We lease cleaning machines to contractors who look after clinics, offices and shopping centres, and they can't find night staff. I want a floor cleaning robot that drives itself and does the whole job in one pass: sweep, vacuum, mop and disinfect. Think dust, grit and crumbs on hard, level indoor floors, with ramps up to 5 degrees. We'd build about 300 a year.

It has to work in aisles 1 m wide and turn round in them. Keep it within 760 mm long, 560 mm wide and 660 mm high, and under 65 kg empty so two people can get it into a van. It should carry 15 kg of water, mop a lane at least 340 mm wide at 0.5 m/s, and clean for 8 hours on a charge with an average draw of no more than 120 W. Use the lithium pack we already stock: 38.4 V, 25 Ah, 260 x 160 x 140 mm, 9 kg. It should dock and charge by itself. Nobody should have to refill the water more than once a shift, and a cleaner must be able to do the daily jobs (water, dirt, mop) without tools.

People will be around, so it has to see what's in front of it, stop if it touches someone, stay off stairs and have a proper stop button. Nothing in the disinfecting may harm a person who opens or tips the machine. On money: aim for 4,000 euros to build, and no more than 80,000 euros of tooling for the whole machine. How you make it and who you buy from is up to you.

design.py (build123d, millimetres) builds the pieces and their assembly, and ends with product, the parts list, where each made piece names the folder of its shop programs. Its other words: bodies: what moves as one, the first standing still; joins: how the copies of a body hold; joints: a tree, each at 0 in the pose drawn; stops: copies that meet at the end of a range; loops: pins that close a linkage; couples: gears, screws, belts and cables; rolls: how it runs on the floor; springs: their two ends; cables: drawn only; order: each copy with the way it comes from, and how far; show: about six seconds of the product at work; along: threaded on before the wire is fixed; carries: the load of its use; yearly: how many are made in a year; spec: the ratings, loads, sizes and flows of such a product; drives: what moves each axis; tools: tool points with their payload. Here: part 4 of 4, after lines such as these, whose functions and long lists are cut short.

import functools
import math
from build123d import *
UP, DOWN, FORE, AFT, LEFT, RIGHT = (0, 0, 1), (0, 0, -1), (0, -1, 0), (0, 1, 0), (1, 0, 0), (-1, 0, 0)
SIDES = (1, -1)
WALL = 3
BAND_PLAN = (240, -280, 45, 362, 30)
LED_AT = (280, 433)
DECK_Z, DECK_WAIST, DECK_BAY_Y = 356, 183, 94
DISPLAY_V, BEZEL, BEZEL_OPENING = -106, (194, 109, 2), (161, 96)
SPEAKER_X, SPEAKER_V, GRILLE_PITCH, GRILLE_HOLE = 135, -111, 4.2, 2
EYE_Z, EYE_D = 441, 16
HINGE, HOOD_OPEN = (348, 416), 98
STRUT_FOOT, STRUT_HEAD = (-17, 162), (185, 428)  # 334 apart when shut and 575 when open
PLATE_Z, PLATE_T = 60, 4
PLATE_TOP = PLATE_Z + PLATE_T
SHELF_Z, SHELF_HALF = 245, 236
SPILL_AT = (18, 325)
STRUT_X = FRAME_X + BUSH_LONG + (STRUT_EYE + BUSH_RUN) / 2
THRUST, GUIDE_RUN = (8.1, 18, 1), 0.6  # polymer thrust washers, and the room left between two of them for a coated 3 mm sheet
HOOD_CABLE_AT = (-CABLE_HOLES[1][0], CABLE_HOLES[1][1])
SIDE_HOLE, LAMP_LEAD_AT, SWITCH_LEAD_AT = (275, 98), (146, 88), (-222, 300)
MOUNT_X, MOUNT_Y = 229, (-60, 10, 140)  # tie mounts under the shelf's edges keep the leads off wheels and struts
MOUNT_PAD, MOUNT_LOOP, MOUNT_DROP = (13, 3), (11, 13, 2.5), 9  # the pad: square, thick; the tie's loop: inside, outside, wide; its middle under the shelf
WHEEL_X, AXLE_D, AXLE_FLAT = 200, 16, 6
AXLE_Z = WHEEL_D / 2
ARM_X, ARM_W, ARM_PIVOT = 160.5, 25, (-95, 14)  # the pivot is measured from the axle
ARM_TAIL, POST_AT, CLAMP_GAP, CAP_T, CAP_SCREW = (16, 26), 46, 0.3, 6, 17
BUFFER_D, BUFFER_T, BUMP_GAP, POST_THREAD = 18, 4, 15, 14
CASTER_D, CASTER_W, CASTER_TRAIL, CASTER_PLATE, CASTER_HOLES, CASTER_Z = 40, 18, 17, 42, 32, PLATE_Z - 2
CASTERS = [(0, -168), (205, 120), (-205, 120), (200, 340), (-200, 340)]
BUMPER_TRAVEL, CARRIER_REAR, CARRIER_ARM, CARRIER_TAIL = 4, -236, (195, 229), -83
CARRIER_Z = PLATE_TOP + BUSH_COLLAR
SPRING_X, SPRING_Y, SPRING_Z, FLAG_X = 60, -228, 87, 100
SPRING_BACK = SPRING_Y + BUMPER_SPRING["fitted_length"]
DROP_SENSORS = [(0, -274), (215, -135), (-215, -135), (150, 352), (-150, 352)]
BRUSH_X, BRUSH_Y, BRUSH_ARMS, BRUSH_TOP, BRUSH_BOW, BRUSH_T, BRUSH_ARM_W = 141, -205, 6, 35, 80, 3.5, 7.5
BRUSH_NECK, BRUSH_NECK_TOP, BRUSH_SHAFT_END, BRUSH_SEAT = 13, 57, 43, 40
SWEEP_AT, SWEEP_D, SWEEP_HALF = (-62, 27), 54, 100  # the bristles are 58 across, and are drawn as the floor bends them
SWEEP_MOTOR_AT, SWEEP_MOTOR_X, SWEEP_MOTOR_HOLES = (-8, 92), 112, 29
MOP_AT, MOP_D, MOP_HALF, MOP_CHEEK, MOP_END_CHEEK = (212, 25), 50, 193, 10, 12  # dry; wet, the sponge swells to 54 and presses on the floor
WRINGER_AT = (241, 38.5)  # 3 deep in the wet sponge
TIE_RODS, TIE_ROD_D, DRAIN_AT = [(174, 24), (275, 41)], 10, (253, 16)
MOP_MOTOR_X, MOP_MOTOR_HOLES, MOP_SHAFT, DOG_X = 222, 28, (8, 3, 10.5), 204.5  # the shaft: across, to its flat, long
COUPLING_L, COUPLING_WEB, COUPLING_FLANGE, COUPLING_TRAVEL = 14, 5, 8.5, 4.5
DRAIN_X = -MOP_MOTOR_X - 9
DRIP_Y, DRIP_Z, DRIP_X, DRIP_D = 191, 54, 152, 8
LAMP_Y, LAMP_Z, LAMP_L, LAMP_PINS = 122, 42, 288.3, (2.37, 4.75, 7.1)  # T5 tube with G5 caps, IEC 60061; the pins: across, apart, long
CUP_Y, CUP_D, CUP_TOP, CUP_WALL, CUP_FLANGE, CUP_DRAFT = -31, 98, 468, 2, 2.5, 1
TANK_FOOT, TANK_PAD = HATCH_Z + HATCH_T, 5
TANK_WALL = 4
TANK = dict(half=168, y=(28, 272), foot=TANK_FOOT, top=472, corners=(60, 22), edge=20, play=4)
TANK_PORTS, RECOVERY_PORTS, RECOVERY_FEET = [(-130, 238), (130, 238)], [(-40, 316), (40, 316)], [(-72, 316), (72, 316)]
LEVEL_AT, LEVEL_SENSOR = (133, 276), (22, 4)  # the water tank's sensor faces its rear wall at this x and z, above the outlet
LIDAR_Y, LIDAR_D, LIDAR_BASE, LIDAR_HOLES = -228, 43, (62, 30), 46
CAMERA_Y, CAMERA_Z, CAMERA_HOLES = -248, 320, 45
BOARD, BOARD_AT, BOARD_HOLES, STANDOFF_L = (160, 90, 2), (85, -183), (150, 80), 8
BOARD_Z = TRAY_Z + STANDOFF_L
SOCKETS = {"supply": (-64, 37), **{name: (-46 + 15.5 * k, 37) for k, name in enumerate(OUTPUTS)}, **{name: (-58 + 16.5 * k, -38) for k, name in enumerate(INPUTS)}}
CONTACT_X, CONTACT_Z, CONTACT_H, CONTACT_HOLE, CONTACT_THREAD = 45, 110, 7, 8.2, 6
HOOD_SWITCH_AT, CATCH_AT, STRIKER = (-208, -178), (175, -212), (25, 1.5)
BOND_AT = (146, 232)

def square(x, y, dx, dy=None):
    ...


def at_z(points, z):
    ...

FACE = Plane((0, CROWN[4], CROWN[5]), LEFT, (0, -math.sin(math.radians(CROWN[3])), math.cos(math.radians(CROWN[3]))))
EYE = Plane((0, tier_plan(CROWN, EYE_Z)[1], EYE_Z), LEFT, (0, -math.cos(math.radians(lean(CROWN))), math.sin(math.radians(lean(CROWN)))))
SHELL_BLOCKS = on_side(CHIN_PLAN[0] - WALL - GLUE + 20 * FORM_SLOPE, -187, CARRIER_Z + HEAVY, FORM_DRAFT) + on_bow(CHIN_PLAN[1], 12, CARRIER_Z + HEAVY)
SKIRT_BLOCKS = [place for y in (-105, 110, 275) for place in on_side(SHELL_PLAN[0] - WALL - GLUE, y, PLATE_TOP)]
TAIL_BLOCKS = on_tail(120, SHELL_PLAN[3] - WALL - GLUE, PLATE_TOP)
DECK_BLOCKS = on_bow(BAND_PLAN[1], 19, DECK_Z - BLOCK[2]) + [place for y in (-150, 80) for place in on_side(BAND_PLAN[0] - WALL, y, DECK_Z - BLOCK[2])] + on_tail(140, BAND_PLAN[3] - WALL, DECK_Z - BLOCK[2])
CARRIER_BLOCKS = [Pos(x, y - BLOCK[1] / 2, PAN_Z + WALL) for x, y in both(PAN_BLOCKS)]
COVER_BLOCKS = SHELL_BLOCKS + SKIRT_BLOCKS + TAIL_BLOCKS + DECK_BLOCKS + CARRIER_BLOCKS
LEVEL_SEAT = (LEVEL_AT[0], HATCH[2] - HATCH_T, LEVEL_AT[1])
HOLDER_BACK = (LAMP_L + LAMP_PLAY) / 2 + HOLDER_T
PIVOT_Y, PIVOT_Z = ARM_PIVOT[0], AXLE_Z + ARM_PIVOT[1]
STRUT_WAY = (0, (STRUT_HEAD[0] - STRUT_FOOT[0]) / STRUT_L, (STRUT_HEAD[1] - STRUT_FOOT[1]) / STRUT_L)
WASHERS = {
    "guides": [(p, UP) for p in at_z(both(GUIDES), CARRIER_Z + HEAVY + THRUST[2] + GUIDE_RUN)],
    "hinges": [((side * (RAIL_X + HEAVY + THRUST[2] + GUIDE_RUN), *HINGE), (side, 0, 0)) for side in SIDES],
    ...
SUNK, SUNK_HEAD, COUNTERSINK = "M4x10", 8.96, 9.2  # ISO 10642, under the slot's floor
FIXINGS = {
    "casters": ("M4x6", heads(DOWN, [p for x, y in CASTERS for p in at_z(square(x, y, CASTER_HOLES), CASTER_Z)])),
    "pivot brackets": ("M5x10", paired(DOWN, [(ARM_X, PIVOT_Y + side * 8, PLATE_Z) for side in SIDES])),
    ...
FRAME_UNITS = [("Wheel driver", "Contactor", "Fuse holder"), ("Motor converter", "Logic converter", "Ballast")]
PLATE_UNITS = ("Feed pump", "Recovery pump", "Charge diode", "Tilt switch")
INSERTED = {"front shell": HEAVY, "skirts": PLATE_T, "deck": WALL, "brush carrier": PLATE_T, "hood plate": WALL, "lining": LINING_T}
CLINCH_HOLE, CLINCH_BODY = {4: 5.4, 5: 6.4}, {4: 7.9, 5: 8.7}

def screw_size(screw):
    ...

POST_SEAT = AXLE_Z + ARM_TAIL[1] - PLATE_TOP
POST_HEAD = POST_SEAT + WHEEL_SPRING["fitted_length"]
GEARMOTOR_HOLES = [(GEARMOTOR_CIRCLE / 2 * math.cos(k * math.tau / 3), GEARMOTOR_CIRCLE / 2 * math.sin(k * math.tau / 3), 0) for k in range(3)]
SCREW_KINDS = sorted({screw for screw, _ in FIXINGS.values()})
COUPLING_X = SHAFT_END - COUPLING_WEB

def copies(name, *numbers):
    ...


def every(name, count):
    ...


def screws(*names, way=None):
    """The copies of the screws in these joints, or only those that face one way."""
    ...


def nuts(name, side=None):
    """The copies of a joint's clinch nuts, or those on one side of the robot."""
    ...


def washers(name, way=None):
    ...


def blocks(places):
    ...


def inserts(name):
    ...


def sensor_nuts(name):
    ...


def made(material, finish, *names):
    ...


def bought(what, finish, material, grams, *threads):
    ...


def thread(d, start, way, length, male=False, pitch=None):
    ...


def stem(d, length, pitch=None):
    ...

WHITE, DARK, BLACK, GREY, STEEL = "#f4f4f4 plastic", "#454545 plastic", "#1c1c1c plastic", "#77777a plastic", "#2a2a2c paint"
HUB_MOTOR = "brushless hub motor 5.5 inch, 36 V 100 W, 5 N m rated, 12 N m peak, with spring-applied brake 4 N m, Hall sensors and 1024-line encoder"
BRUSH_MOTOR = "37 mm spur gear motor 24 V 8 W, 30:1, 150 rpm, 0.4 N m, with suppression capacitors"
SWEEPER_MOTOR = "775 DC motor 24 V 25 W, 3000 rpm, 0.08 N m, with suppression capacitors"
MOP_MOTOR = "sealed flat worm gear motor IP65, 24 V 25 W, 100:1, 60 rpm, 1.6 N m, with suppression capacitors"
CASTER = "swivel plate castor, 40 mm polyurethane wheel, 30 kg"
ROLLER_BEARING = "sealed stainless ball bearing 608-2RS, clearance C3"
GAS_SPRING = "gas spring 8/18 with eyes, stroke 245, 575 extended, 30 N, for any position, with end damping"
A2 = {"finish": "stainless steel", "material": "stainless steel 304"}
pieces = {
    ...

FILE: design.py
    **made("aluminium 6063-T6", "aluminium", "Mop rail", "Rear mop rail"),
    **made("aluminium 5052-H32", "aluminium", "Lamp reflector"),
    **made("spring steel", "steel", "Wheel spring", "Bumper spring"),
    **made("stainless steel 304", "stainless steel", "Coupling spring"),
    **made("FR4", "green", "Cleaning board"),
    **{f"Screw {screw}, locking patch": {"bought": f"{'ISO10642' if screw == SUNK else 'ISO7380'} {screw}", **A2} for screw in SCREW_KINDS},
    **{f"Clinch nut M{d}": {"bought": f"CLINCH M{d}"} for d in CLINCH_HOLE},
    "Pulley screw, thread lock": {"bought": "ISO4026 M3x4", **A2},
    "Coupling washer": {"bought": "ISO7089 M4", **A2},
    "Insert": {"bought": "INSERT M4x8"},
    "Nut M6": {"bought": "ISO4032 M6"},
    "E-clip": {"bought": "DIN6799 8"},
    "Dog pin": bought("coiled spring pin ISO 8750 3x14", "stainless steel", "stainless spring steel 301", 0.7),
    # Standoffs and spring pegs are self-clinching, and are drawn without the head that sinks flush into the sheet
    "Standoff": {"bought": "STANDOFF M3x8"},
    "Spring peg": {"bought": "STANDOFF M5x8"},
    "Tank foot": {"bought": "FOOT 20x5"},
    "Cable gland": {"bought": "GLAND M12"},
    "Gland nut": {"bought": "ISO4035 M12x1.5"},
    "Catch magnet": bought("rubber-coated pot magnet 22 x 6 with M4 bush, 25 N on its striker", BLACK, "mild steel S235", 13, thread(4, (0, 0, 0), UP, 7)),
    "Striker": bought("self-adhesive steel disc 25 x 1.5", "zinc steel", "mild steel S235", 6),
    "Washer": bought("large washer ISO 7093 M5", "zinc steel", "mild steel S235", 1.5),
    "Thumb screw": bought("knurled thumb screw M4x20, head 12", "stainless steel", "stainless steel 304", 6, stem(4, 20)),
    "Cassette knob": bought("high knurled knob screw M4x20, head 20 on a 14 mm neck", "stainless steel", "stainless steel 304", 18, stem(4, 20)),
    "Thrust washer": bought("polymer thrust washer 8 x 18 x 1", "#d9c55a plastic", "acetal (POM)", 0.3),
    "Panel nut": bought("panel nut M22x1", BLACK, "PA6", 2, thread(22, (0, 0, 0), UP, 5)),
    "Sensor nut": bought("sensor nut M12x1", BLACK, "PA6", 1, thread(12, (0, 0, 0), UP, 4)),
    "Socket nut": bought("bulkhead nut M12x1", WHITE, "acetal (POM)", 1, thread(12, (0, 0, 0), UP, 4)),
    "Plain bearing": bought("flanged polymer plain bearing 10x12x10", "#d9c55a plastic", "acetal (POM)", 1),
    "Bearing inner ring": bought(ROLLER_BEARING, "stainless steel", "stainless steel 420", 4),
    "Bearing outer ring": bought(ROLLER_BEARING, "stainless steel", "stainless steel 420", 8),
    "Large grommet": bought("rubber grommet 20 x 25 for 3 mm sheet", "black rubber", "rubber", 2),
    "Small grommet": bought("rubber grommet 7 x 12 for 4 mm sheet", "black rubber", "rubber", 1),
    "Lamp grommet": bought("silicone grommet 6 x 9 for 1 mm sheet", "black rubber", "silicone", 1),
    "Spill grommet": bought("rubber grommet 12 x 18 for 4 mm sheet", "black rubber", "rubber", 2),
    "Tie mount": bought("self-adhesive cable tie mount 13 x 13, with its 2.5 mm tie", BLACK, "PA6", 0.6),
    "Hub motor stator": bought(HUB_MOTOR, "steel", "mild steel S235", 1550),
    "Hub motor rotor": bought(HUB_MOTOR, "#d4d4d6 paint", "aluminium A380", 1000),
    "Tyre": bought("solid rubber tyre 140 x 45 for a 5.5 inch hub motor", "black rubber", "rubber", 240),
    "Caster plate": bought(CASTER, "zinc steel", "mild steel S235", 40),
    "Caster fork": bought(CASTER, "zinc steel", "mild steel S235", 50),
    "Caster wheel": bought(CASTER, "#a4a4a6 plastic", "PA6", 28),
    "Strut cylinder": bought(GAS_SPRING, "black paint", "mild steel S235", 190),
    "Strut rod": bought(GAS_SPRING, "chrome", "steel C45", 120),
    "Brush gearmotor": bought(BRUSH_MOTOR, "steel", "mild steel S235", 200, *[thread(3, p, UP, 6) for p in GEARMOTOR_HOLES]),
    "Brush gearmotor shaft": bought(BRUSH_MOTOR, "steel", "steel C45", 8, thread(3, (0, 0, BRUSH_SHAFT_END - PLATE_TOP), UP, 8)),
    "Sweeper motor": bought(SWEEPER_MOTOR, "steel", "mild steel S235", 330, *[thread(4, (side * SWEEP_MOTOR_HOLES / 2, 0, 0), DOWN, 6) for side in SIDES]),
    "Sweeper motor shaft": bought(SWEEPER_MOTOR, "steel", "steel C45", 5),
    "Mop gearmotor": bought(MOP_MOTOR, "steel", "zinc", 370, *[thread(4, p, DOWN, 7) for p in at_z(square(0, 0, MOP_MOTOR_HOLES), 0)]),
    "Mop gearmotor shaft": bought(MOP_MOTOR, "stainless steel", "stainless steel 420", 10, thread(4, (0, 0, MOP_SHAFT[2]), DOWN, 10)),
    "Motor pulley": bought("GT2 pulley, 16 teeth, bore 5", "aluminium", "aluminium 6061-T6", 4, thread(3, (0, 2.5, 3.5), AFT, 4)),
    "Roller pulley": bought("GT2 pulley, 48 teeth, bore 8", "aluminium", "aluminium 6061-T6", 22, thread(3, (0, 4, 3.5), AFT, 5)),
    "Belt": bought("toothed belt GT2, 6 wide, 234 long", "black rubber", "rubber", 3),
    "Roller brush": bought("herringbone cylinder brush, nylon bristles, 58 x 200, bore 16", "#8a2e22 plastic", "PA6", 95),
    "Blower": bought("brushless centrifugal blower 24 V 35 W, 2.3 kPa, with built-in driver", BLACK, "PBT-GF30", 380),
    "Dust filter": bought("pleated filter cartridge 64 x 75 with rubber neck", "white", "rubber", 45),
    "Tank cap": bought("vented push-on cap for a 98 mm neck", "#8c8c90 plastic", "TPE", 70),
    "Tank grommet": bought("sealing grommet 12 x 18 for a 4 mm tank wall", "black rubber", "rubber EPDM", 2),
    "Tank valve": bought("self-closing flush push-in tank valve with O-ring", WHITE, "acetal (POM)", 3),
    "Tank socket": bought("self-closing docking socket M12x1 that opens the tank valve", WHITE, "acetal (POM)", 3, stem(12, 10)),
    "Spill drain": bought("bulkhead drain M12x1 with a 10 mm hose tail", WHITE, "acetal (POM)", 2, stem(12, 10)),
    "Drain plug": bought("self-closing docking plug M8 with O-rings", WHITE, "acetal (POM)", 2, stem(8, MOP_CHEEK, 1.25)),
    "Strainer": bought("push-in suction strainer 6 x 130, mesh 0.5", "stainless steel", "stainless steel 304", 3),
    "Flushing cap": bought("push-on cap for a 5 mm hose tail", "black rubber", "rubber EPDM", 0.4),
    "Drain socket": bought("self-closing docking elbow M12x1 that opens the drain plug", WHITE, "acetal (POM)", 4, stem(12, 9)),
    "Drip elbow": bought("bulkhead push-in elbow for 8 mm tube, M6", WHITE, "acetal (POM)", 4, thread(6, (0, 0, PLATE_Z - DRIP_Z), UP, 11, True)),
    "Level sensor": bought("self-adhesive capacitive level sensor 22 x 4, 5 V", BLACK, "PC", 8),
    "Feed pump": bought("two-channel peristaltic pump 24 V 5 W, 100 and 150 ml/min", GREY, "PP", 150),
    "Recovery pump": bought("self-priming diaphragm pump for dirty water 24 V 5 W, 0.5 l/min", GREY, "PP", 170),
    "Water filter": bought("pleated water filter cartridge 26 x 140, 20 um, with rubber neck", "#cfe3ee plastic", "rubber", 25),
    "UVC lamp": bought("UVC tube T5 16 W, 288 long, G5, in a shatterproof FEP sleeve", "#c9b8ff", "glass", 32),
    "Lamp holder": bought("splash-proof G5 twist-lock lamp holder", WHITE, "PC", 6, thread(3, (0, 0, PLATE_Z - 1 - LAMP_Z), DOWN, 9)),
    "Ballast": bought("electronic ballast 24 V for a 16 W UVC tube", WHITE, "PC", 110),
    "Battery": bought("LiFePO4 battery pack 38.4 V 25 Ah with protection board and thermistor", "#2456a8 plastic", "ABS", 9000),
    "Fuse holder": bought("three-way blade fuse holder 58 V with 20 A, 5 A and 7.5 A fuses", BLACK, "PA6", 60),
    "Contactor": bought("DC contactor 40 A, coil 36 V, with suppressor", BLACK, "PA6", 140),
    "Charge diode": bought("Schottky blocking diode 100 V 20 A on an insulated heat sink", "aluminium", "aluminium 6063-T6", 55),
    "Tilt switch": bought("tilt switch 24 V 2 A, opens beyond 10 degrees", BLACK, "PA6", 20),
    "Motor converter": bought("DC-DC converter 30 to 60 V in, 24 V 10 A out", "aluminium", "aluminium A380", 300),
    "Logic converter": bought("DC-DC converter 30 to 60 V in, 12 V 5 A out", "aluminium", "aluminium A380", 130),
    "Wheel driver": bought("dual hub motor servo driver 24 to 48 V, 2 x 15 A, two brake outputs, RS-485", "black paint", "aluminium 6063-T6", 430),
    "Computer": bought("fanless navigation computer 12 V 12 W with Wi-Fi, inertial sensor, digital inputs and RS-485", "black paint", "aluminium 6063-T6", 560),
    "Lidar": bought("2D lidar scanner, 25 m, 12 V 3 W", BLACK, "PC", 190, *[thread(3, p, UP, 7) for p in at_z(square(0, 0, LIDAR_HOLES), 0)]),
    "Depth camera": bought("3D depth camera, USB, 90 x 25 x 25", "aluminium", "aluminium A380", 75, *[thread(3, (side * CAMERA_HOLES / 2, 0, 0), FORE, 6) for side in SIDES]),
    "Eye camera": bought("USB camera in an M12x1 barrel", "#727272 plastic", "ABS", 12, stem(12, 22)),
    "Drop sensor": bought("ultrasonic distance sensor M12x1, 5 V, open collector", BLACK, "PBT-GF30", 15, stem(12, 28)),
    "Range sensor": bought("wide-beam ultrasonic range sensor M12x1, 12 V, RS-485", BLACK, "PBT-GF30", 15, stem(12, 28)),
    "Dock receiver": bought("infrared docking receiver M12x1, 12 V, RS-485", BLACK, "PC", 10, stem(12, 20)),
    "Cassette switch": bought("sealed plunger interlock switch M12x1, 24 V 3 A", BLACK, "PA6", 9, stem(12, 14)),
    "Hood socket": bought("panel socket M12, 12 poles, keyed", "nickel", "brass C360", 16, stem(12, 16), thread(12, (0, 0, 3), UP, 8, True)),
    "Hood plug": bought("moulded plug M12, 12 poles, keyed", BLACK, "PA6", 18, thread(12, (0, 0, 0), UP, 8.5)),
    "Bumper switch": bought("slotted optical switch, 5 mm slot, 5 V", BLACK, "PC", 5),
    "Hood switch": bought("plunger interlock switch M12x1, 2 poles, 24 V 3 A", BLACK, "PA6", 10, stem(12, 12)),
    "Emergency stop button": bought("emergency stop button 22 mm, latching, two normally closed contacts", "#c8201a plastic", "PA6", 45, stem(22, 12)),
    "Main switch": bought("latching main switch 22 mm, 48 V 25 A", "stainless steel", "stainless steel 304", 45, stem(22, 14)),
    "Display": bought("7 inch IPS touch display 1024 x 600, 12 V 4 W, with USB driver board and audio amplifier", "#0c0a0c plastic", "glass", 260),
    "Speaker": bought("loudspeaker 53 mm, 4 ohm 3 W", "black paint", "mild steel S235", 55),
    "Light strip": bought("blue side-bending LED strip in a PVC sleeve, 5 wide, 24 V 3 W", "#7cc8ff plastic", "PVC", 8),
}

SKIRTS = ["Left skirt-1", "Right skirt-1"]
PANELS = ["Left side panel-1", "Right side panel-1"]
RAILS = ["Left hood rail-1", "Right hood rail-1"]
NAMES = ("left", "right")
CASTER_NAMES = ("front", "left middle", "right middle", "left rear", "right rear")
BEARING_CHEEKS = ["Left sweeper cheek-1", "Right sweeper cheek-1"] + 2 * ["Outer cheek-1", "Inner cheek-1"]
BEARING_STUBS = ["Sweeper stub-1", "Idle stub-1", "Idle stub-2", "Mop stub-1", "Idle stub-3", "Idle stub-4"]
DOG_PINS = {"Dog pin-1": "Mop stub-1", "Dog pin-2": "Sweeper stub-1", "Dog pin-3": "Mop stub-1"}
SKIRT_OF_BLOCK = 3 * SKIRTS + 2 * ["Rear skirt-1"]
PANEL_OF_BLOCK = 3 * PANELS + 2 * ["Rear panel-1"]

bodies = {
    "frame": [],
    "hood": ["Hood-1", "Hood lining-1", "Hood plate-1", "Bezel-1", "Display-1", "Eye camera-1", *sensor_nuts("eye"), *RAILS, *every("Hood boss", 10), *every("Speaker ring", 2), *every("Speaker", 2),
             *every("Strut head bush", 2), *washers("strut heads"), *screws("strut heads", "hood rails", "lining", "hood plate"), *nuts("strut heads"),
             *inserts("hood plate"), *inserts("lining"), *every("Nut strip", 2), *every("Striker", 2), "Cable gland-2", "Gland nut-2"],
    "bumper": ["Front shell-1", "Bumper strip-1", "Bumper carrier-1", *blocks(SHELL_BLOCKS), *inserts("front shell"), *screws("front shell"), *every("Spring peg", 2)],
    "sweeping roller": ["Sweeper tube-1", "Roller brush-1", *BEARING_STUBS[:2], *copies("Bearing inner ring", 1, 2), "Dog pin-2", "Roller pulley-1", "Pulley screw, thread lock-2"],
    "sweeper rotor": ["Sweeper motor shaft-1", "Motor pulley-1", "Pulley screw, thread lock-1"],
    "mop roller": ["Roller tube-1", "Sponge-1", *BEARING_STUBS[2:4], *copies("Bearing inner ring", 3, 4), *copies("Dog pin", 1, 3), "Mop gearmotor shaft-1", "Coupling washer-1", *screws("coupling"), "Thrust washer-13"],
    "coupling": ["Mop coupling-1"],
    "wringer": ["Roller tube-2", *BEARING_STUBS[4:], *copies("Bearing inner ring", 5, 6)],
}
ARM_DROP = -round(math.degrees(math.asin((AXLE_Z + ARM_TAIL[0] - PLATE_TOP - BUFFER_T) / (POST_AT - PIVOT_Y + BUFFER_D / 2))), 1)
ARM_BUMP = round(math.degrees(math.asin(BUMP_GAP / (POST_AT - PIVOT_Y + 7))), 1)


def hinge(name, on, moves, at, axis, **more):
    return {"name": name, "type": "hinge", "on": on, "moves": moves, "at": list(at), "axis": list(axis), **more}


# Springs apply both wheel brakes whenever the power goes: 2 x 4 N m hold 114 N, against 60 N on the rated 5 degree slope with a full tank,
#   and stop the robot from 0.5 m/s within 0.1 m. Dead, it is pushed against them.
# The bumper trips after 2 mm. Near anything that lidar, camera or range sensors see, and when it reverses, the robot creeps at 0.1 m/s.
# The mop cassette slides out to the left once its thumb screws are off; it is listed with the frame
joints = [
    hinge("hood", "frame", "hood", (0, *HINGE), RIGHT, range=[0, HOOD_OPEN], holds_by=["Strut cylinder-1", "Strut rod-1"]),
    {"name": "bumper", "type": "slide", "on": "frame", "moves": "bumper", "at": [0, CARRIER_REAR, CARRIER_Z], "axis": list(AFT), "range": [0, BUMPER_TRAVEL]},
    hinge("sweeping roller", "frame", "sweeping roller", (0, *SWEEP_AT), LEFT),
    hinge("sweeper rotor", "frame", "sweeper rotor", (SWEEP_MOTOR_X, *SWEEP_MOTOR_AT), LEFT),
    hinge("mop roller", "frame", "mop roller", (0, *MOP_AT), LEFT),
    {"name": "coupling", "type": "slide", "on": "mop roller", "moves": "coupling", "at": [COUPLING_X, *MOP_AT], "axis": list(RIGHT), "range": [0, COUPLING_TRAVEL]},
    hinge("wringer", "frame", "wringer", (0, *WRINGER_AT), RIGHT),
]
stops = [
    {"joint": "hood", "at": 0, "between": ["Striker-1", "Catch magnet-1"]},
    {"joint": "bumper", "at": 0, "between": ["Bumper carrier-1", "Guide bush-1"]},
    {"joint": "bumper", "at": BUMPER_TRAVEL, "between": ["Bumper carrier-1", "Guide bush-1"]},
    {"joint": "coupling", "at": 0, "between": ["Mop coupling-1", "Coupling washer-1"]},
    {"joint": "coupling", "at": COUPLING_TRAVEL, "between": ["Mop coupling-1", "Thrust washer-13"]},
]
drives = [
    {"joint": "sweeper rotor", "by": ["Sweeper motor-1", "Sweeper motor shaft-1"], "rated": 0.08, "peak": 0.25, "speed": 18000, "brake": False},
    {"joint": "mop roller", "by": ["Mop gearmotor-1", "Mop gearmotor shaft-1"], "rated": 1.6, "peak": 5, "speed": 360, "brake": False},
]
loops = []
springs = [{"copy": "Coupling spring-1", "from": ["mop roller", [THRUST[2] - MOP_MOTOR_X, *MOP_AT]], "to": ["coupling", [COUPLING_X + COUPLING_FLANGE, *MOP_AT]]}]
for k, (side, name) in enumerate(zip(SIDES, NAMES), 1):
    way = (side, 0, 0)
    bodies[f"{name} arm"] = [f"Wheel arm-{k}", f"Axle cap-{k}", f"Hub motor stator-{k}", *copies("Plain bearing", 2 * k - 1, 2 * k), *screws("axle caps")[2 * k - 2:2 * k]]
    bodies[f"{name} wheel"] = [f"Hub motor rotor-{k}", f"Tyre-{k}"]
    bodies[f"{name} brush"] = [f"Side brush-{k}", f"Brush gearmotor shaft-{k}", screws("brushes")[k - 1]]
    bodies[f"{name} strut"], bodies[f"{name} strut rod"] = [f"Strut cylinder-{k}"], [f"Strut rod-{k}"]
    joints += [
        hinge(f"{name} arm", "frame", f"{name} arm", (side * ARM_X, PIVOT_Y, PIVOT_Z), LEFT, range=[ARM_DROP, ARM_BUMP]),
        hinge(f"{name} wheel", f"{name} arm", f"{name} wheel", (side * WHEEL_X, 0, AXLE_Z), LEFT),
        hinge(f"{name} brush", "frame", f"{name} brush", (side * BRUSH_X, BRUSH_Y, PLATE_TOP), (0, 0, -side)),
        hinge(f"{name} strut", "frame", f"{name} strut", (side * STRUT_X, *STRUT_FOOT), RIGHT),
        {"name": f"{name} strut rod", "type": "slide", "on": f"{name} strut", "moves": f"{name} strut rod", "at": [side * STRUT_X, *STRUT_HEAD], "axis": list(STRUT_WAY)},
    ]
    loops.append({"between": [f"{name} strut rod", "hood"], "at": [side * STRUT_X, *STRUT_HEAD], "axis": list(LEFT)})
    stops += [{"joint": f"{name} arm", "at": ARM_DROP, "between": [f"Wheel arm-{k}", f"Arm buffer-{k}"]}, {"joint": f"{name} arm", "at": ARM_BUMP, "between": [f"Wheel arm-{k}", f"Spring post-{k}"]}]
    springs += [
        {"copy": f"Wheel spring-{k}", "from": ["frame", [side * ARM_X, POST_AT, PLATE_TOP + POST_HEAD]], "to": [f"{name} arm", [side * ARM_X, POST_AT, PLATE_TOP + POST_SEAT]]},
        {"copy": f"Bumper spring-{k}", "from": ["frame", [side * SPRING_X, SPRING_BACK, SPRING_Z]], "to": ["bumper", [side * SPRING_X, SPRING_Y, SPRING_Z]]},
    ]
    drives += [
        {"joint": f"{name} wheel", "by": [f"Hub motor stator-{k}", f"Hub motor rotor-{k}"], "rated": 5, "peak": 10, "speed": 410, "brake": True},
        {"joint": f"{name} brush", "by": [f"Brush gearmotor-{k}", f"Brush gearmotor shaft-{k}"], "rated": 0.4, "peak": 1, "speed": 900, "brake": False},
    ]
for k, ((x, y), name) in enumerate(zip(CASTERS, CASTER_NAMES), 1):
    bodies[f"{name} caster"], bodies[f"{name} caster wheel"] = [f"Caster fork-{k}"], [f"Caster wheel-{k}"]
    joints += [hinge(f"{name} swivel", "frame", f"{name} caster", (x, y, 52), UP), hinge(f"{name} caster wheel", f"{name} caster", f"{name} caster wheel", (x, y + CASTER_TRAIL, CASTER_D / 2), LEFT)]

# ABS is solvent-cemented to ABS; metal, glass, rubber and foam take an elastic adhesive.
# The duct is only bedded in silicone on the sweeper's housing
glued = [
    *[(boss, "Hood-1") for boss in every("Hood boss", 10)], *[(strip, "Hood lining-1") for strip in every("Nut strip", 2)],
    ("Bezel-1", "Hood-1"), ("Display-1", "Bezel-1"), *[(ring_, "Hood-1") for ring_ in every("Speaker ring", 2)], *zip(every("Speaker", 2), every("Speaker ring", 2)),
    ("Bumper strip-1", "Front shell-1"), *[(block, "Front shell-1") for block in blocks(SHELL_BLOCKS)], *[(block, "Brush carrier-1") for block in blocks(CARRIER_BLOCKS)],
    *zip(blocks(SKIRT_BLOCKS + TAIL_BLOCKS), SKIRT_OF_BLOCK), *zip(blocks(DECK_BLOCKS), PANEL_OF_BLOCK), *zip(every("Foot block", 4), PANEL_OF_BLOCK[4:]),
    *[(panel, other) for panel in PANELS for other in ("Slot floor-1", "Slot wall-1", "Slot roof-1", "Rear panel-1")],
    ("Slot wall-1", "Slot floor-1"), ("Slot wall-1", "Slot roof-1"), ("Camera window-1", "Slot roof-1"),
    *zip(every("Light strip", 2), PANELS), *[(striker, "Hood plate-1") for striker in every("Striker", 2)],
    *[(piece, "Shelf-1") for piece in ("Hatch gasket-1", "Drip kerb-1", "Lidar seal-1", "Dust seal-1", "Duct-1", *every("Tank foot", 2), *every("Tie mount", 6))],
    ("Level sensor-1", "Hatch-1"), ("Level sensor-2", "Rear tie-1"), ("Lid seal-1", "Dust cup-1"), ("Recovery lid seal-1", "Recovery lid-1"),
    ("Roller brush-1", "Sweeper tube-1"), ("Sponge-1", "Roller tube-1"), *[(piece, "Sweeper housing-1") for piece in ("Sweeper lip-1", "Sweeper flap-1", "Duct-1")],
    *zip(every("Sweeper skirt", 2), BEARING_CHEEKS), *[(curtain, "Lamp reflector-1") for curtain in every("Lamp curtain", 2)],
    ("Mop trough-1", "Inner cheek-1"), ("Trough lip-1", "Mop trough-1"), ("Trough seal-1", "Outer cheek-1"), ("Blower seal-1", "Blower-1"), *[(pad, "Base plate-1") for pad in every("Battery pad", 2)],
]
# The joints whose clinch nuts each sheet carries, and on which side of the robot
NUTS_IN = {
    "Base plate-1": (None, "guides"), "Shelf-1": (None, "blower", "slot floor", "panel feet", "hatch"), "Electronics tray-1": (None, "tray", "Computer"),
    **{f"{name.capitalize()}-1": (None, name) for name in ("sweeper bracket", "mop bracket", "lidar bracket", "camera bracket")},
    **{f"Pivot bracket-{k}": (side, "pivot brackets") for k, side in enumerate(SIDES, 1)},
    **{rail: (side, "strut heads") for rail, side in zip(RAILS, SIDES)},
    **{f"{name.capitalize()} frame-1": (side, "frame feet", "shelf", "hinges", "strut feet", "rear tie", *units) for name, side, units in zip(NAMES, SIDES, FRAME_UNITS)},
}
# The nuts are clinched into their sheets. Dust cup, lids, filters and caps are pushed by hand into or over foam or rubber, and pull off again
pressed = [
    *[(nut, sheet) for sheet, (side, *names) in NUTS_IN.items() for name in names for nut in nuts(name, side)],
    *zip(every("Spring peg", 4), 2 * ["Bumper carrier-1"] + 2 * ["Bumper bracket-1"]),
    *zip([insert for name in INSERTED for insert in inserts(name)], blocks(COVER_BLOCKS) + every("Hood boss", 10)),
    *zip(every("Tank valve", 4), every("Tank grommet", 4)), ("Water filter-1", "Tank valve-3"), ("Inlet pipe-1", "Tank valve-4"), ("Dust cup-1", "Dust seal-1"), ("Dust lid-1", "Lid seal-1"),
    ("Strainer-1", "Drain plug-1"), ("Flushing cap-1", "Drip elbow-1"),
    *zip(every("Bearing outer ring", 6), BEARING_CHEEKS), *zip(every("Bearing inner ring", 6), BEARING_STUBS), *DOG_PINS.items(),
    *[(f"Plain bearing-{k}", f"Wheel arm-{(k + 1) // 2}") for k in range(1, 5)], *zip(every("Tyre", 2), every("Hub motor rotor", 2)),
    *[(standoff, "Electronics tray-1") for standoff in every("Standoff", 4)], ("Dust filter-1", "Dust cup-1"), ("Tank cap-1", "Water tank-1"), ("Recovery lid seal-1", "Recovery tank-1"),
]
clamped = [("Drip bar-1", elbow) for elbow in every("Drip elbow", 2)]  # by their collets
resting = [("Water tank-1", "Hatch-1"), *[("Recovery tank-1", foot) for foot in every("Tank foot", 2)]]
joins = [[*pair, how] for how, pairs in (("glue", glued), ("press", pressed), ("clamp", clamped), ("rests", resting)) for pair in pairs]


def put(what, way=None, travel=40, **more):
    return {"put": [what] if isinstance(what, str) else list(what), **({"from": list(way), "travel": travel} if way else {}), **more}


def drive_in(*names, room=4):
    """The steps that put in the washers and screws of these joints."""
    steps = []
    for name in names:
        for way in dict.fromkeys(faces for _, faces in FIXINGS[name][1]):
            if name in WASHERS:
                steps.append(put(washers(name, way), way, 10))
            steps.append(put(screws(name, way=way), way, screw_size(FIXINGS[name][0])[1] + room))
    return steps


def group(name, *steps):
    return {"group": name, "steps": list(steps)}


def clinched(sheet):
    """The steps that take a sheet and press its nuts in."""
    side, *names = NUTS_IN[sheet]
    by_way = {}
    for name in names:
        for nut, (_, way) in zip(nuts(name), FIXINGS[name][1]):
            if nut in nuts(name, side):
                by_way.setdefault(tuple(round(-v) for v in way), []).append(nut)
    return [put(sheet), *[put(batch, way, 3) for way, batch in by_way.items()]]


def stub(k):
    """A bearing is pressed onto its stub by the inner ring, and then into its cheek by the outer one."""
    name, pins = BEARING_STUBS[k - 1], [pin for pin, holder in DOG_PINS.items() if holder == BEARING_STUBS[k - 1]]
    return group(f"stub {k}", put(name), put([f"Bearing outer ring-{k}", f"Bearing inner ring-{k}"], LEFT if k % 2 else RIGHT, 32), *[put(pin, UP, 16) for pin in pins])


def set_inserts(name):
    return put(inserts(name), FIXINGS[name][1][0][1], 10)


def each_side(what, travel=40, inward=False):
    """The left copy from the left, the right one from the right."""
    return [put(copy, (-side if inward else side, 0, 0), travel) for copy, side in zip(what, SIDES)]

FACE_OUT, FACE_IN = tuple(FACE.z_dir), tuple(-FACE.z_dir)
order = [
    *clinched("Base plate-1"),
    # Sweeper
    *[stub(k) for k in range(1, 7)],
    group("sweeper housing", put("Sweeper housing-1"), put("Sweeper lip-1", (0, 1, -1), 20), put("Sweeper flap-1", FORE)), put("@sweeper housing", DOWN), *drive_in("sweeper housing"),
    put("Sweeper nozzle-1", DOWN, 60), *drive_in("nozzle"),
    group("left sweeper cheek", put(BEARING_CHEEKS[0]), put("@stub 1", RIGHT), put("Sweeper skirt-1", LEFT), put("Roller pulley-1", LEFT), put("Pulley screw, thread lock-2", DOWN, 20)),
    group("sweeping roller", put("Sweeper tube-1"), put("Roller brush-1", LEFT, 210)),
    group("right sweeper cheek", put(BEARING_CHEEKS[1]), put("@stub 2", LEFT), put("Sweeper skirt-2", RIGHT)),
    put("@left sweeper cheek", LEFT), *drive_in("sweeper"), put("@sweeping roller", RIGHT, 360), put("@right sweeper cheek", RIGHT), put(copies("Thumb screw", 3, 4), DOWN, 50), put("Duct-1", UP),
    group("sweeper drive", *clinched("Sweeper bracket-1"), put(["Sweeper motor-1", "Sweeper motor shaft-1"], RIGHT), *drive_in("sweeper motor")), put("@sweeper drive", UP), *drive_in("sweeper bracket"),
    put("Motor pulley-1", LEFT), put("Pulley screw, thread lock-1", UP, 12),
    put("Belt-1", in_place="wound"),  # it is endless: looped through the plate and over both pulleys, then tightened by the bracket's slots
    # Side brushes
    *[put([f"Brush gearmotor-{k}", f"Brush gearmotor shaft-{k}"], UP) for k in (1, 2)], *drive_in("brush motors"),
    group("brush carrier", put("Brush carrier-1"), put(blocks(CARRIER_BLOCKS), UP), set_inserts("brush carrier")), put("@brush carrier", DOWN, 70), *drive_in("brush carrier"),
    put(every("Side brush", 2), DOWN, 60), *drive_in("brushes"),
    # Lamp, drip bar, mop rails and mop drive
    group("lamp", put("Lamp reflector-1"), *each_side(every("Lamp grommet", 2)), put(every("Lamp holder", 2), DOWN), *each_side(every("Lamp curtain", 2))), put("@lamp", DOWN), *drive_in("lamp"),
    put("UVC lamp-1", DOWN, 60, turn={"at": [0, LAMP_Y, LAMP_Z], "axis": list(LEFT), "angle": 90}),
    group("drip bar", put("Drip bar-1"), *each_side(every("Drip elbow", 2))), put("@drip bar", DOWN), put(every("Nut M6", 2), UP), put("Flushing cap-1", UP),
    put(["Mop rail-1", "Rear mop rail-1"], DOWN), *drive_in("mop rails"),
    group("mop drive", *clinched("Mop bracket-1"), put("Drain socket-1", RIGHT), put("Socket nut-6", LEFT), put("Cassette switch-1", LEFT), put(sensor_nuts("cassette"), RIGHT),
          put(["Mop gearmotor-1", "Mop gearmotor shaft-1"], RIGHT), *drive_in("mop motor"),
          put("Thrust washer-13", LEFT), put("Coupling spring-1", LEFT), put("Mop coupling-1", LEFT), put("Coupling washer-1", LEFT), *drive_in("coupling")),
    put("@mop drive", RIGHT, 60), *drive_in("mop bracket"), put([*every("Small grommet", 4), "Spill grommet-1"], UP, 10),
    # Casters and drive wheels
    *[put([f"Caster plate-{k}", f"Caster fork-{k}", f"Caster wheel-{k}"], DOWN, 70) for k in range(1, 6)], *drive_in("casters", room=60),
    *[step for k in (1, 2) for step in (group(f"pivot bracket {k}", *clinched(f"Pivot bracket-{k}")), put(f"@pivot bracket {k}", UP))], *drive_in("pivot brackets"), put(every("Arm buffer", 2), UP),
    *[step for k, side in enumerate(SIDES, 1) for step in [
        group(f"wheel {k}", put([f"Hub motor stator-{k}", f"Hub motor rotor-{k}"]), put(f"Tyre-{k}", (side, 0, 0), 60)),
        group(f"wheel arm {k}", put(f"Wheel arm-{k}"), *each_side(copies("Plain bearing", 2 * k - 1, 2 * k), 15), put(f"@wheel {k}", DOWN), put(f"Axle cap-{k}", DOWN), put(screws("axle caps")[2 * k - 2:2 * k], DOWN)),
        put(f"@wheel arm {k}", UP, 160)]],
    *each_side(every("Pivot pin", 2), 42, True), put(every("E-clip", 2), UP), put(every("Wheel spring", 2), UP), put(every("Spring post", 2), UP, 100), *drive_in("spring posts"),
    # Battery and water works
    put(every("Battery pad", 2), UP), put("Battery-1", UP), put(every("Battery strap", 2), UP, 160), *drive_in("straps", "bond"),
    put([f"{name}-1" for name in PLATE_UNITS], UP), *drive_in(*PLATE_UNITS),
    # Bumper
    put(every("Drop sensor", 5), DOWN), put(sensor_nuts("drop"), UP), put(every("Guide bush", 4), UP), put(every("Thrust washer", 4), UP),
    group("bumper carrier", put("Bumper carrier-1"), put(every("Spring peg", 2), FORE, 10)),
    put("@bumper carrier", UP), put(copies("Thrust washer", 7, 8, 9, 10), UP), *drive_in("guides"), put(every("Bumper spring", 2), AFT, 10),
    group("bumper bracket", put("Bumper bracket-1"), put(copies("Spring peg", 3, 4), AFT, 10)), put("@bumper bracket", AFT, 10), *drive_in("bumper bracket"),
    put(every("Bumper switch", 2), AFT, 8), *drive_in("bumper switches"),
    # The cage: side frames, tray and shelf with their electrics
    group("tray", *clinched("Electronics tray-1"), put(every("Standoff", 4), DOWN), put("Cleaning board-1", UP), *drive_in("board"), put("Computer-1", UP), *drive_in("Computer")),
    group("left frame", *clinched("Left frame-1"), put(["Wheel driver-1", "Contactor-1", "Fuse holder-1"], RIGHT), *drive_in(*FRAME_UNITS[0])),
    group("right frame", *clinched("Right frame-1"), put("Large grommet-4", RIGHT, 10), put(["Motor converter-1", "Logic converter-1", "Ballast-1"], LEFT), *drive_in(*FRAME_UNITS[1])),
    group("blower", put("Blower-1"), put("Blower seal-1", UP)),
    group("lidar bracket", *clinched("Lidar bracket-1")),
    group("shelf", *clinched("Shelf-1"), put(every("Large grommet", 3), UP, 10), put(["Lidar seal-1", *every("Tie mount", 6)], DOWN), put("@lidar bracket", DOWN), *drive_in("lidar bracket"), put("Lidar-1", UP), *drive_in("lidar"), put("@blower", DOWN), *drive_in("blower"),
          put(["Dust seal-1", "Hatch gasket-1", "Drip kerb-1", "Spill drain-1", *every("Tank foot", 2), *every("Tank socket", 4)], UP), put(every("Socket nut", 5), DOWN)),
    group("cage", put("@tray"), *each_side(["@left frame", "@right frame"]), *drive_in("tray"), put("@shelf", UP, 200), *drive_in("shelf")),
    put("@cage", UP, 250), *drive_in("frame feet"),
    group("hatch", put("Hatch-1"), put("Level sensor-1", FORE)), put("@hatch", UP), *drive_in("hatch"),
    # Hinges and struts
    *[group(f"{name} hood rail", *clinched(rail)) for name, rail in zip(NAMES, RAILS)],
    *each_side(copies("Guide bush", 5, 6)), *each_side(copies("Thrust washer", 5, 6)), *each_side([f"@{name} hood rail" for name in NAMES]), *each_side(copies("Thrust washer", 11, 12)), *drive_in("hinges"),
    *each_side(every("Strut foot bush", 2)), *each_side(every("Strut head bush", 2)),
    *each_side([[f"Strut cylinder-{k}", f"Strut rod-{k}"] for k in (1, 2)]), *drive_in("strut feet", "strut heads"),
    # Upper body and deck
    group("camera bracket", *clinched("Camera bracket-1")),
    group("slot roof", put("Slot roof-1"), put("@camera bracket", UP), *drive_in("camera bracket"), put("Depth camera-1", FORE), *drive_in("camera")),
    group("upper body", put("Slot floor-1"), put("Slot wall-1", UP), put("@slot roof", UP), *each_side(PANELS), put("Rear panel-1", AFT), put("Camera window-1", FORE),
          put(every("Foot block", 4), UP, 20), put(blocks(DECK_BLOCKS), UP, 120), set_inserts("deck"), *each_side(every("Light strip", 2)),
          put(["Emergency stop button-1", "Main switch-1"], AFT, 50), put(every("Panel nut", 2), FORE, 45)),
    put("@upper body", UP, 320), *drive_in("slot floor", "panel feet"),
    group("deck", put("Deck-1"), put(["Hood switch-1", "Hood socket-1", "Cable gland-1", *every("Catch magnet", 2)], UP), put([*sensor_nuts("deck"), "Gland nut-1"], DOWN), *drive_in("catches")),
    put("@deck", UP, 120), *drive_in("deck"), put("Hood plug-1", UP),
    group("rear tie", put("Rear tie-1"), put("Level sensor-2", FORE)), put("@rear tie", path=[[0, -16, 0], [0, 0, 80]]), *drive_in("rear tie"),
    # Front shell and skirts
    group("front shell", put("Front shell-1"), put("Bumper strip-1", DOWN, 45), put(blocks(SHELL_BLOCKS), DOWN), set_inserts("front shell")), put("@front shell", FORE, 160), *drive_in("front shell", room=30),
    *[group(f"skirt {k}", put(skirt), put(blocks(SKIRT_BLOCKS)[k::2], (-side, 0, 0)), put(inserts("skirts")[k:6:2], DOWN, 20)) for k, (skirt, side) in enumerate(zip(SKIRTS, SIDES))], *each_side(["@skirt 0", "@skirt 1"]),
    group("rear skirt", put("Rear skirt-1"), put(blocks(TAIL_BLOCKS), FORE), put(inserts("skirts")[6:], DOWN, 20),
          put([*every("Charge contact", 2), *every("Range sensor", 2), "Dock receiver-1"], AFT), put(sensor_nuts("rear"), FORE), *drive_in("contacts")),
    put("@rear skirt", AFT, 60), *drive_in("skirts"),
    # Tanks and dust box
    group("water tank", put("Water tank-1"), put(every("Tank grommet", 2), DOWN, 10), put(every("Tank valve", 2), DOWN), put("Tank cap-1", UP)), put("@water tank", UP, 260),
    group("recovery lid", put("Recovery lid-1"), put("Recovery lid seal-1", DOWN)),
    group("recovery tank", put("Recovery tank-1"), put(copies("Tank grommet", 3, 4), DOWN, 10), put(copies("Tank valve", 3, 4), DOWN), put(["Water filter-1", "Inlet pipe-1"], UP, 170), put("@recovery lid", UP)),
    put("@recovery tank", UP, 260),
    group("dust cup", put("Dust cup-1"), put("Lid seal-1", DOWN, 230)), put("@dust cup", UP, 240), put("Dust filter-1", UP, 100), put("Dust lid-1", UP),
    # Hood
    group("lining", put("Hood lining-1"), put("Cable gland-2", DOWN), put(["Gland nut-2", *every("Nut strip", 2)], UP)),
    group("display", put("Bezel-1"), put("Display-1", FACE_IN)),
    group("hood", put("Hood-1"), put("@display", FACE_OUT), put(every("Speaker ring", 2), FACE_IN, 20), put(every("Speaker", 2), FACE_IN, 20), put("Eye camera-1", tuple(EYE.z_dir)), put(sensor_nuts("eye"), tuple(-EYE.z_dir), 25),
          put(every("Hood boss", 10), DOWN, 120), set_inserts("hood plate"), set_inserts("lining"), put("@lining", DOWN, 240), *drive_in("lining"),
          put("Hood plate-1", DOWN), *drive_in("hood plate"), put(every("Striker", 2), DOWN)),
    put("@hood", UP, 240), *drive_in("hood rails"),  # these screws are driven with the rails swung up on their struts
    # The mop cassette slides in under the left skirt
    group("mop", put("Roller tube-1"), put("Sponge-1", LEFT, 400)),
    group("trough", put("Mop trough-1"), put("Trough lip-1", AFT, 10)),
    group("outer cheek", put("Outer cheek-1"), put(["@stub 3", "@stub 5"], RIGHT), put("Trough seal-1", RIGHT)),
    group("cassette", put("Inner cheek-1"), put(["@stub 4", "@stub 6"], LEFT), put("Drain plug-1", RIGHT), put("Strainer-1", LEFT), put(["@trough", *every("Tie rod", 2)], LEFT), *drive_in("inner cheek"),
          put("Roller tube-2", LEFT), put("@mop", LEFT, 400), put("@outer cheek", LEFT), put(every("Cassette knob", 2), LEFT)),
    put("@cassette", LEFT, 480), put(every("Thumb screw", 2), LEFT, 50),
]


def laid(d, finish, *points):
    """A lead or hose in straight runs between the points, with bends of three diameters. A fourth value names a body other than the frame."""
    places, on = [Vector(p[:3]) for p in points], [p[3] if len(p) > 3 else "frame" for p in points]
    ways = [(b - a).normalized() for a, b in zip(places, places[1:])]
    through = [(on[0], places[0], ways[0])]
    for body, corner, before, after in zip(on[1:], places[1:], ways, ways[1:]):
        back = 3.1 * d * math.tan(math.radians(before.get_angle(after)) / 2)
        through += [(body, corner - before * back, before), (body, corner + after * back, after)] if back > 0.1 else [(body, corner, after)]
    through.append((on[-1], places[-1], ways[-1]))
    return {"d": d, "finish": finish, "through": [[body, list(place), list(way)] for body, place, way in through]}


def twin(*points, face=None, crossed=False):
    """Two thin cores side by side, as far apart as the pins of a plug; face: the x at which both end; crossed: they change sides on the last run."""
    cores = [[(*(v + side * apart for v, apart in zip(p, (2, 1, 1))), *p[3:]) for p in points] for side in SIDES]
    if crossed:
        cores = [[*core[:-1], (other[-1][0], *core[-1][1:])] for core, other in zip(cores, cores[::-1])]
    return [laid(1.8, finish, *core, *([(face, *core[-1][1:])] if face else [])) for core, finish in zip(cores, (MINUS, PLUS))]


def plug(name, z, *way, aside=0):
    """From the plug on a socket of the cleaning board up to the height z, then on through the points; SAME, or a z that is left out, keeps its value."""
    points = [(BOARD_AT[0] + SOCKETS[name][0], BOARD_AT[1] + SOCKETS[name][1] + aside, height) for height in (BOARD_Z + PLUG_H, z)]
    for point in way:
        points.append(tuple(was if value is SAME else value for value, was in zip((*point, SAME), points[-1])))
    return points


def over_wheel(side, front, rear, out=0, up=0):
    """A straight run through the tie mounts of one side; out and up: the lead's place in their loops."""
    return [(side * (MOUNT_X + out), y, SHELF_Z - MOUNT_DROP + up) for y in (front, rear)]


def on_hood(*points):
    return [(*point, "hood") for point in points]


def behind_face(*points):
    return on_hood(*[tuple(FACE.from_local_coords((u, DISPLAY_V + v, -depth))) for u, v, depth in points])


PLUS, MINUS, LEAD, SIGNAL, HOSE = "red rubber", "black rubber", "#303030 rubber", "#8a8a8e rubber", "#cfe3ee rubber"
PLUG_H, SAME = 8, None

# 38.4 V: battery - 20 A fuse - main switch - contactor - wheel driver (6 A at most from the battery) and motor converter (4 A), in 4 mm2.
#   Behind the main switch a 5 A fuse feeds the logic converter and, through the stop button, the contactor's coil;
#   the button so cuts wheels, brushes, rollers, blower, pumps and lamp, and the brakes fall in. Its second contact tells the computer.
#   Wheel driver and cleaning board wake with their outputs off, and stay so until the job is started again on the display.
#   The charge contacts (43.8 V, 5 A) feed the pack through a blocking diode and a 7.5 A fuse, so they are dead off the dock.
#   The frame is bonded to the battery's minus at one screw.
# 24 V, 10 A, from the motor converter: the cleaning board, whose switches feed side brushes (0.7 A), sweeper motor (1 A, 3 A peak),
#   mop motor (0.8 A), blower (1.5 A), both pumps (0.4 A), lights (0.25 A), and the lamp's ballast (0.8 A). Each has a fuse, lamp and lights one together;
#   a shunt measures each motor's current, and a stall is switched off within a second.
#   The right brush motor's cores are crossed, so that both brushes sweep inward.
#   One pole of the hood switch, the tilt switch and the cassette switch lie in series in the ballast's supply.
# 12 V, 5 A, from the logic converter, ahead of the contactor: the computer, and through it lidar, display, speakers, both cameras,
#   and the range sensors and dock receiver in the tail.
# 5 V, 1 A, on the cleaning board: drop sensors, bumper switches, level sensors and the hood switch's second pole.
#   Each rear drop sensor shares the input of the one on its side.
# Plugs on the cleaning board: supply Mini-Fit Jr, loads VH and XH 2-pole, sensors XH 3-pole, levels XH 4-pole, hood switch XH 5-pole, bus PH 3-pole.
#   Plugs that fit each other's sockets have the same pin-out.
# Each hub motor's lead holds its three phases, Hall sensors and encoder; a second lead runs from the driver's brake output to its brake.
# RS-485 joins the computer to wheel driver, cleaning board and tail sensors. The hood's lead holds 12 V and USB, and unplugs at the deck.
# Those currents are ratings. The mean draw in W: side brushes 5, roller 10, mop 10, blower 24, pumps 3, lamp 18, lights 2, logic 13,
#   converters' loss 7, wheels 13, brakes 3; 108 in all, which is 8 h from nine tenths of 960 Wh.
# Water, 100 ml/min: water tank - feed pump - drip bar - sponge - wringer - trough - strainer - recovery pump - inlet pipe - recovery tank.
#   The feed pump's larger channel takes it on through the filter and back to the water tank, so the recovery tank only settles the dirt.
#   One rotor works both channels: each draws at its right nipple and delivers at its left one.
#   The floor keeps 30 ml/min, which is 15 l in 8 h. At rest the pump pinches both hoses shut.
LAMP_FEED = plug("lamp", 180, (SAME, 12), (-138, SAME), (SAME, 130, 122))
cables = [
    # Battery circuit
    laid(5, PLUS, (118, 188, 213), (118, 212, 213), (142, 236, 212), (142, 256, 140), (138, 290, 112), (163, 290, 112)),
    laid(5, PLUS, (163, 320, 112), (135, 320, 112), (135, 346, 165), (-125, 346, 165), (-144, 309, 205), (-144, 309, 268), (-160, 334, 290)),
    laid(5, PLUS, (-154, 338, 300), (-136, 338, 300), (-136, 309, 272), (-136, 309, 205), (-105, 290, 205), (151, 290, 205)),
    laid(5, PLUS, (170, 283, 200), (170, 238, 200)),
    laid(5, MINUS, (122, 178, 211), (156, 178, 211)),
    laid(6, LEAD, (156, 226, 185), (-170, 226, 185), (-170, 177, 185)),
    laid(3, PLUS, (170, 292, 175), (170, 292, 145)),
    laid(3, PLUS, (163, 304, 139), (142, 304, 139), (122, 298, 212), (-150, 298, 212), (-150, 280, 205), (-163, 280, 205)),
    laid(3, MINUS, (102, 188, 215), (102, 226, 215), (-140, 226, 215), (-148, 245, 205), (-163, 245, 205)),
    laid(1.8, PLUS, (176, 318, 145), (176, 318, 175)),
    *twin((154.5, 328, 300), (138, 328, 300), (138, 305, 270), (138, 305, 236), (160, 318, 215)),
    laid(3, SIGNAL, (154.5, 335, 300), (143, 335, 300), (143, 310, 276), (143, 310, 232), (168, 250, 236), (168, 28, 236), (-85, 28, 236), (-85, -60, 200), (-85, -138, 168)),
    laid(1.8, MINUS, (170, 283, 185), (170, 238, 185)),
    laid(3, PLUS, (45, 365, 113), (45, 359, 128), (42, 328, 124), (42, 328, 77), (55, 328, 77)),
    laid(3, PLUS, (105, 328, 77), (118, 328, 77), (118, 328, 128), (163, 318, 128)),
    laid(3, PLUS, (163, 288, 128), (150, 284, 138), (122, 244, 196), (112, 216, 208), (112, 188, 211)),
    laid(3, MINUS, (-45, 365, 113), (-45, 356, 137), (64, 356, 137), (70, 296, 140), (107, 232, 204), (107, 205, 211), (107, 188, 211)),
    laid(3, MINUS, (122, 185, 215), (138, 185, 215), (BOND_AT[0], 215, 150), (*BOND_AT, 100), (*BOND_AT, PLATE_TOP + 2)),
    laid(5, LEAD, *plug("supply", 208, (-170, SAME), (SAME, 103))),
    laid(4, LEAD, (-163, 250, 170), (-143, 250, 170), (-143, -138, 170)),
    # Wheels
    laid(5, LEAD, (146, 2, 73, "left arm"), (138, 14, 90, "left arm"), (139, 60, 125), (139, 85, 175), (139, 120, 175), (156, 120, 175)),
    laid(5, LEAD, (-146, 2, 73, "right arm"), (-138, 14, 90, "right arm"), (-120, 15, 140), (135, 15, 140), (148, 66, 140), (168, 80, 140), (168, 102, 140)),
    laid(3, LEAD, (146, -4, 73, "left arm"), (132, 9, 92, "left arm"), (134, 58, 132), (134, 82, 182), (134, 126, 182), (156, 126, 182)),
    laid(3, LEAD, (-146, -4, 73, "right arm"), (-133, 8, 92, "right arm"), (-116, 9, 147), (137, 9, 147), (146, 64, 147), (168, 76, 147), (168, 102, 147)),
    laid(3.5, SIGNAL, (-55, -138, 162), (-55, 14, 170), (172, 14, 172), (172, 102, 172)),
    # Cleaning loads
    *twin(*plug("side brushes", 170, (SAME, -126), (SAME, SAME, 118), (BRUSH_X, -150), (SAME, -188), aside=1)),
    *twin(*plug("side brushes", 175, (SAME, -121), (SAME, SAME, 112), (0, -140), (-BRUSH_X, -150), (SAME, -188), aside=-1), crossed=True),
    laid(4, LEAD, *plug("roller", 175, (SAME, SWEEP_MOTOR_AT[0]), (SAME, SAME, 113))),
    laid(4, LEAD, *plug("mop", 186, (40, -136), (-150, SAME), (-170, -100), (-MOUNT_X, SAME), *over_wheel(-1, -80, MOP_AT[0], up=-3), (SAME, SAME, 122))),
    laid(4, LEAD, *plug("blower", 198, (SAME, CUP_Y), (26, SAME))),
    *twin(*plug("feed pump", 224, (SAME, -60), (140, 10, 228), (SAME, 200), (95, 233, 222), (-100, SAME), (-105, 262, 190), (SAME, SAME, 102))),
    *twin(*plug("recovery pump", 232, (SAME, -60), (146, 0, 234), (SAME, 205), (95, 242, 228), (45, SAME), (SAME, 255, 190), (SAME, SAME, 102))),
    laid(1.8, MINUS, *LAMP_FEED, (-163, 130, 122)),
    laid(1.8, PLUS, *[(x - 2.5, y - 2, z + 2) for x, y, z in LAMP_FEED], (-140.5, 300, 124), (-108, 328, 100), (-108, 328, 75), (-95, 328, 75)),
    laid(1.8, PLUS, (-80, 317, 72), (-80, 302, 72), (-100, 298, 96), (-150, 281, 96), (-205, 281, 96), (-223, 299, 84), (-223, 299, 40), (-240, 290, 28), (-240, 276, 26), (-233, 276, 26)),
    laid(1.8, PLUS, (-233, 272, 26), (-243, 272, 26), (-243, 292, 26), (-221, 301, 38), (-221, 301, 86), (-205, 281, 100), (-150, 281, 100), (-146, 232, 122), (-163, 232, 122)),
    *twin((-163, 126, 108), (-146, 126, 108), (-146, 88, 108), (-146, 88, 48), (-168, 88, 48), (-168, LAMP_Y, 48), face=-HOLDER_BACK),
    *twin((-163, 140, 112), (-138, 140, 112), (-138, 18, 122), (-110, 20, 126), (130, 20, 126), (143, 36, 100), (146, 70, 104), (146, 88, 92), (146, 88, 48), (168, 88, 48), (168, LAMP_Y, 48), face=HOLDER_BACK),
    *twin(*plug("lights", 212, (SAME, -100), (226, SAME), *over_wheel(1, -100, 120, up=2.5), (SAME, SAME, 278), (SAME, LED_AT[0]), (SAME, SAME, LED_AT[1]), aside=1), face=BAND_PLAN[0]),
    *twin(*plug("lights", 216, (SAME, -128), (-150, SAME), (-170, -100, 214), (-226, SAME), *over_wheel(-1, -100, 120, up=2.5), (SAME, SAME, 278), (SAME, LED_AT[0]), (SAME, SAME, LED_AT[1]), aside=-1), face=-BAND_PLAN[0]),
    # Sensors
    laid(3, SIGNAL, *plug("drop right", 170, (SAME, -243), (SAME, SAME, 124), (-190, -241), (-215, -200), (SAME, -135), (SAME, SAME, 88))),
    laid(3, SIGNAL, *plug("bumper right", 170, (SAME, -243), (SAME, SAME, 112), (-FLAG_X, SAME), (SAME, -211, 100), (SAME, SAME, 79))),
    laid(3, SIGNAL, *plug("drop front", 170, (SAME, -243), (SAME, SAME, 120), (0, -274), (SAME, SAME, 88))),
    laid(3, SIGNAL, *plug("bumper left", 170, (SAME, -243), (SAME, SAME, 112), (FLAG_X, -211, 100), (SAME, SAME, 79))),
    laid(3, SIGNAL, *plug("drop left", 170, (SAME, -243), (SAME, SAME, 124), (190, -241), (215, -200), (SAME, -135), (SAME, SAME, 88))),
    *[laid(3, SIGNAL, *plug(name, 174, (SAME, -247), (SAME, SAME, 130), (side * 190, -245), (side * 235, -200, 140), *over_wheel(side, -80, 230, 3.5, -1),
                            (side * 235, 310, 140), (SAME, 335), (side * 205, 362.5), (side * x, SAME), (SAME, y, 112), (SAME, SAME, 88), aside=-1.5))
      for name, side in zip(("drop left", "drop right"), SIDES) for x, y in DROP_SENSORS[3:4]],
    laid(3, SIGNAL, (-135, -138, 160), (-135, -90, 196), (-225.5, -90, 196), *over_wheel(-1, -75, 230, -3.5, -1), (-235, 310, 147), (-235, 335, 147), (-205, 362.5, 147), (-177, 362.5, 147), (-177, 330, 130), (-177, 330, 95), (-177, 344, 95)),
    laid(3, SIGNAL, (-172, 344, 95), (-172, 332, 95), (-3, 339, CONTACT_Z), (-3, 352, CONTACT_Z)),
    laid(3, SIGNAL, (3, 352, CONTACT_Z), (3, 339, CONTACT_Z), (140, 339, 98), (175, 331, 95), (175, 344, 95)),
    laid(3, SIGNAL, *plug("levels", 200, (124, -190), (SAME, -110), (SAME, -60, 222), (152, 10), (SAME, 220), (LEVEL_AT[0], 301), (SAME, SAME, LEVEL_AT[1]), LEVEL_SEAT, aside=-1.5)),
    laid(3, SIGNAL, *plug("levels", 188, (108, -190), (SAME, -110), (SAME, -60, 217), (157, 10), (160, 60, 224), (SAME, 270), (145, 302), (SAME, SAME, 280), (140, 305, 320), (SAME, SAME, 392), (120, 349.5, 390), (11, SAME), aside=1.5)),
    laid(3.5, SIGNAL, *plug("bus", 180, (100, -200), (-20, SAME), (-40, SAME, 170))),
    laid(4, SIGNAL, *plug("hood", 194, (SAME, -185), (-74, -160), (SAME, -76), (SAME, SAME, 316), HOOD_SWITCH_AT, (SAME, SAME, 333))),
    laid(4, SIGNAL, (0, -197, 236), (0, -175, 236), (-22, -175, 200), (-22, -175, 160), (-40, -175, 160)),
    laid(4, SIGNAL, (-45, -260, CAMERA_Z), (-64, -260, CAMERA_Z), (-64, -100, 310), (-67, -69, 310), (-67, -69, 155), (-67, -138, 155)),
    # To the socket in the deck, and from its plug in a slack loop to the hood
    laid(6, SIGNAL, (-125, -138, 160), (-125, -60, 160), (-148, 20, 232), (-148, 230, 232), (-140, 299.5, 222), (-140, 299.5, 290), (*HOOD_CABLE_AT, 320), (*HOOD_CABLE_AT, DECK_Z + WALL - 16)),
    laid(6, SIGNAL, (*HOOD_CABLE_AT, DECK_Z + WALL + 43), (*HOOD_CABLE_AT, 418), (-45, 305, 460),
         *on_hood((*HOOD_CABLE_AT, 500), (*HOOD_CABLE_AT, 575), (-100, 200, 568), (0, -100, 568), (0, -128, 563)), *behind_face((0, 25, 10))),
    *[core for side in SIDES for core in twin(*behind_face((side * 55, -5, 10), (side * 90, -5, 10), (side * 105, -5, 21), (side * (SPEAKER_X - 15), -5, 21)))],
    laid(3, SIGNAL, *on_hood((0, -228.5, EYE_Z), (0, -205, EYE_Z)), *behind_face((0, -50, 10), (0, -35, 10))),
    # Hoses
    laid(6, HOSE, (*TANK_PORTS[0], 226), (*TANK_PORTS[0], 168), (-53, 254, 168), (-53, 254, 114)),
    laid(6, HOSE, (-39, 254, 114), (-39, 254, 140), (-60, 222, 140), (-DRIP_X, 225, 140), (-DRIP_X, DRIP_Y, 125), (-DRIP_X, DRIP_Y, 82)),
    laid(6, HOSE, (DRAIN_X, DRAIN_AT[0], 34), (DRAIN_X, DRAIN_AT[0], 80), (DRAIN_X + 16, *SIDE_HOLE), (-150, *SIDE_HOLE), (-135, 284, 176), (97, 280, 176), (97, 262, 150), (97, 262, 114)),
    laid(6, HOSE, (111, 262, 114), (111, 262, 150), (104, 312, 172), (*RECOVERY_PORTS[1], 190), (*RECOVERY_PORTS[1], 226)),
    laid(6, HOSE, (*RECOVERY_PORTS[0], 226), (*RECOVERY_PORTS[0], 180), (-53, 270, 150), (-53, 270, 114)),
    laid(6, HOSE, (-39, 270, 114), (-39, 270, 138), (20, 228, 138), (TANK_PORTS[1][0], 222, 150), (*TANK_PORTS[1], 180), (*TANK_PORTS[1], 226)),
    laid(11, HOSE, (*SPILL_AT, 226), (*SPILL_AT, PLATE_Z - 8)),
]

product = {
    "name": "Snail Sweeper autonomous floor cleaning robot",
    "yearly": 300,
    "pieces": pieces,
    "bodies": bodies,
    "joins": joins,
    "joints": joints,
    "stops": stops,
    "loops": loops,
    "springs": springs,
    "couples": [
        {"follows": "sweeping roller", "drive": "sweeper rotor", "between": ["Roller pulley-1", "Motor pulley-1"], "belt": "Belt-1"},
        {"follows": "wringer", "drive": "mop roller", "between": ["Roller tube-2", "Sponge-1"], "friction": True},
    ],
    "drives": drives,
    "rolls": {"along": list(FORE), "wheels": [[f"{name} wheel", f"Tyre-{k}"] for k, name in enumerate(NAMES, 1)] + [[f"{name} caster wheel", f"Caster wheel-{k}"] for k, name in enumerate(CASTER_NAMES, 1)]},
    "tools": [{"on": "Water tank-1", "at": [0, sum(TANK["y"]) / 2, TANK_FOOT + TANK_WALL], "payload_kg": 15}],
    "carries": [{"on": ["Water tank-1"], "newtons": 150}],
    "cables": cables,
    "order": order,
    "show": [
        {"move": {"roll": 450, "left brush": 1800, "right brush": 1800, "sweeper rotor": 6480, "mop roller": 720}, "seconds": 2.5, "steady": True},
        {"move": {"bumper": BUMPER_TRAVEL}, "seconds": 0.2},
        {"move": {"roll": 250, "bumper": 0}, "seconds": 0.8},
        {"move": {"hood": HOOD_OPEN}, "seconds": 1.5},
        {"move": {"hood": 0}, "seconds": 1.5},
    ],
    # The mass is that with empty tanks
    "spec": {"size": [684, 500, 600], "grams": 55000, "volts": 38.4, "watts": 120, "run_hours": 8},
}
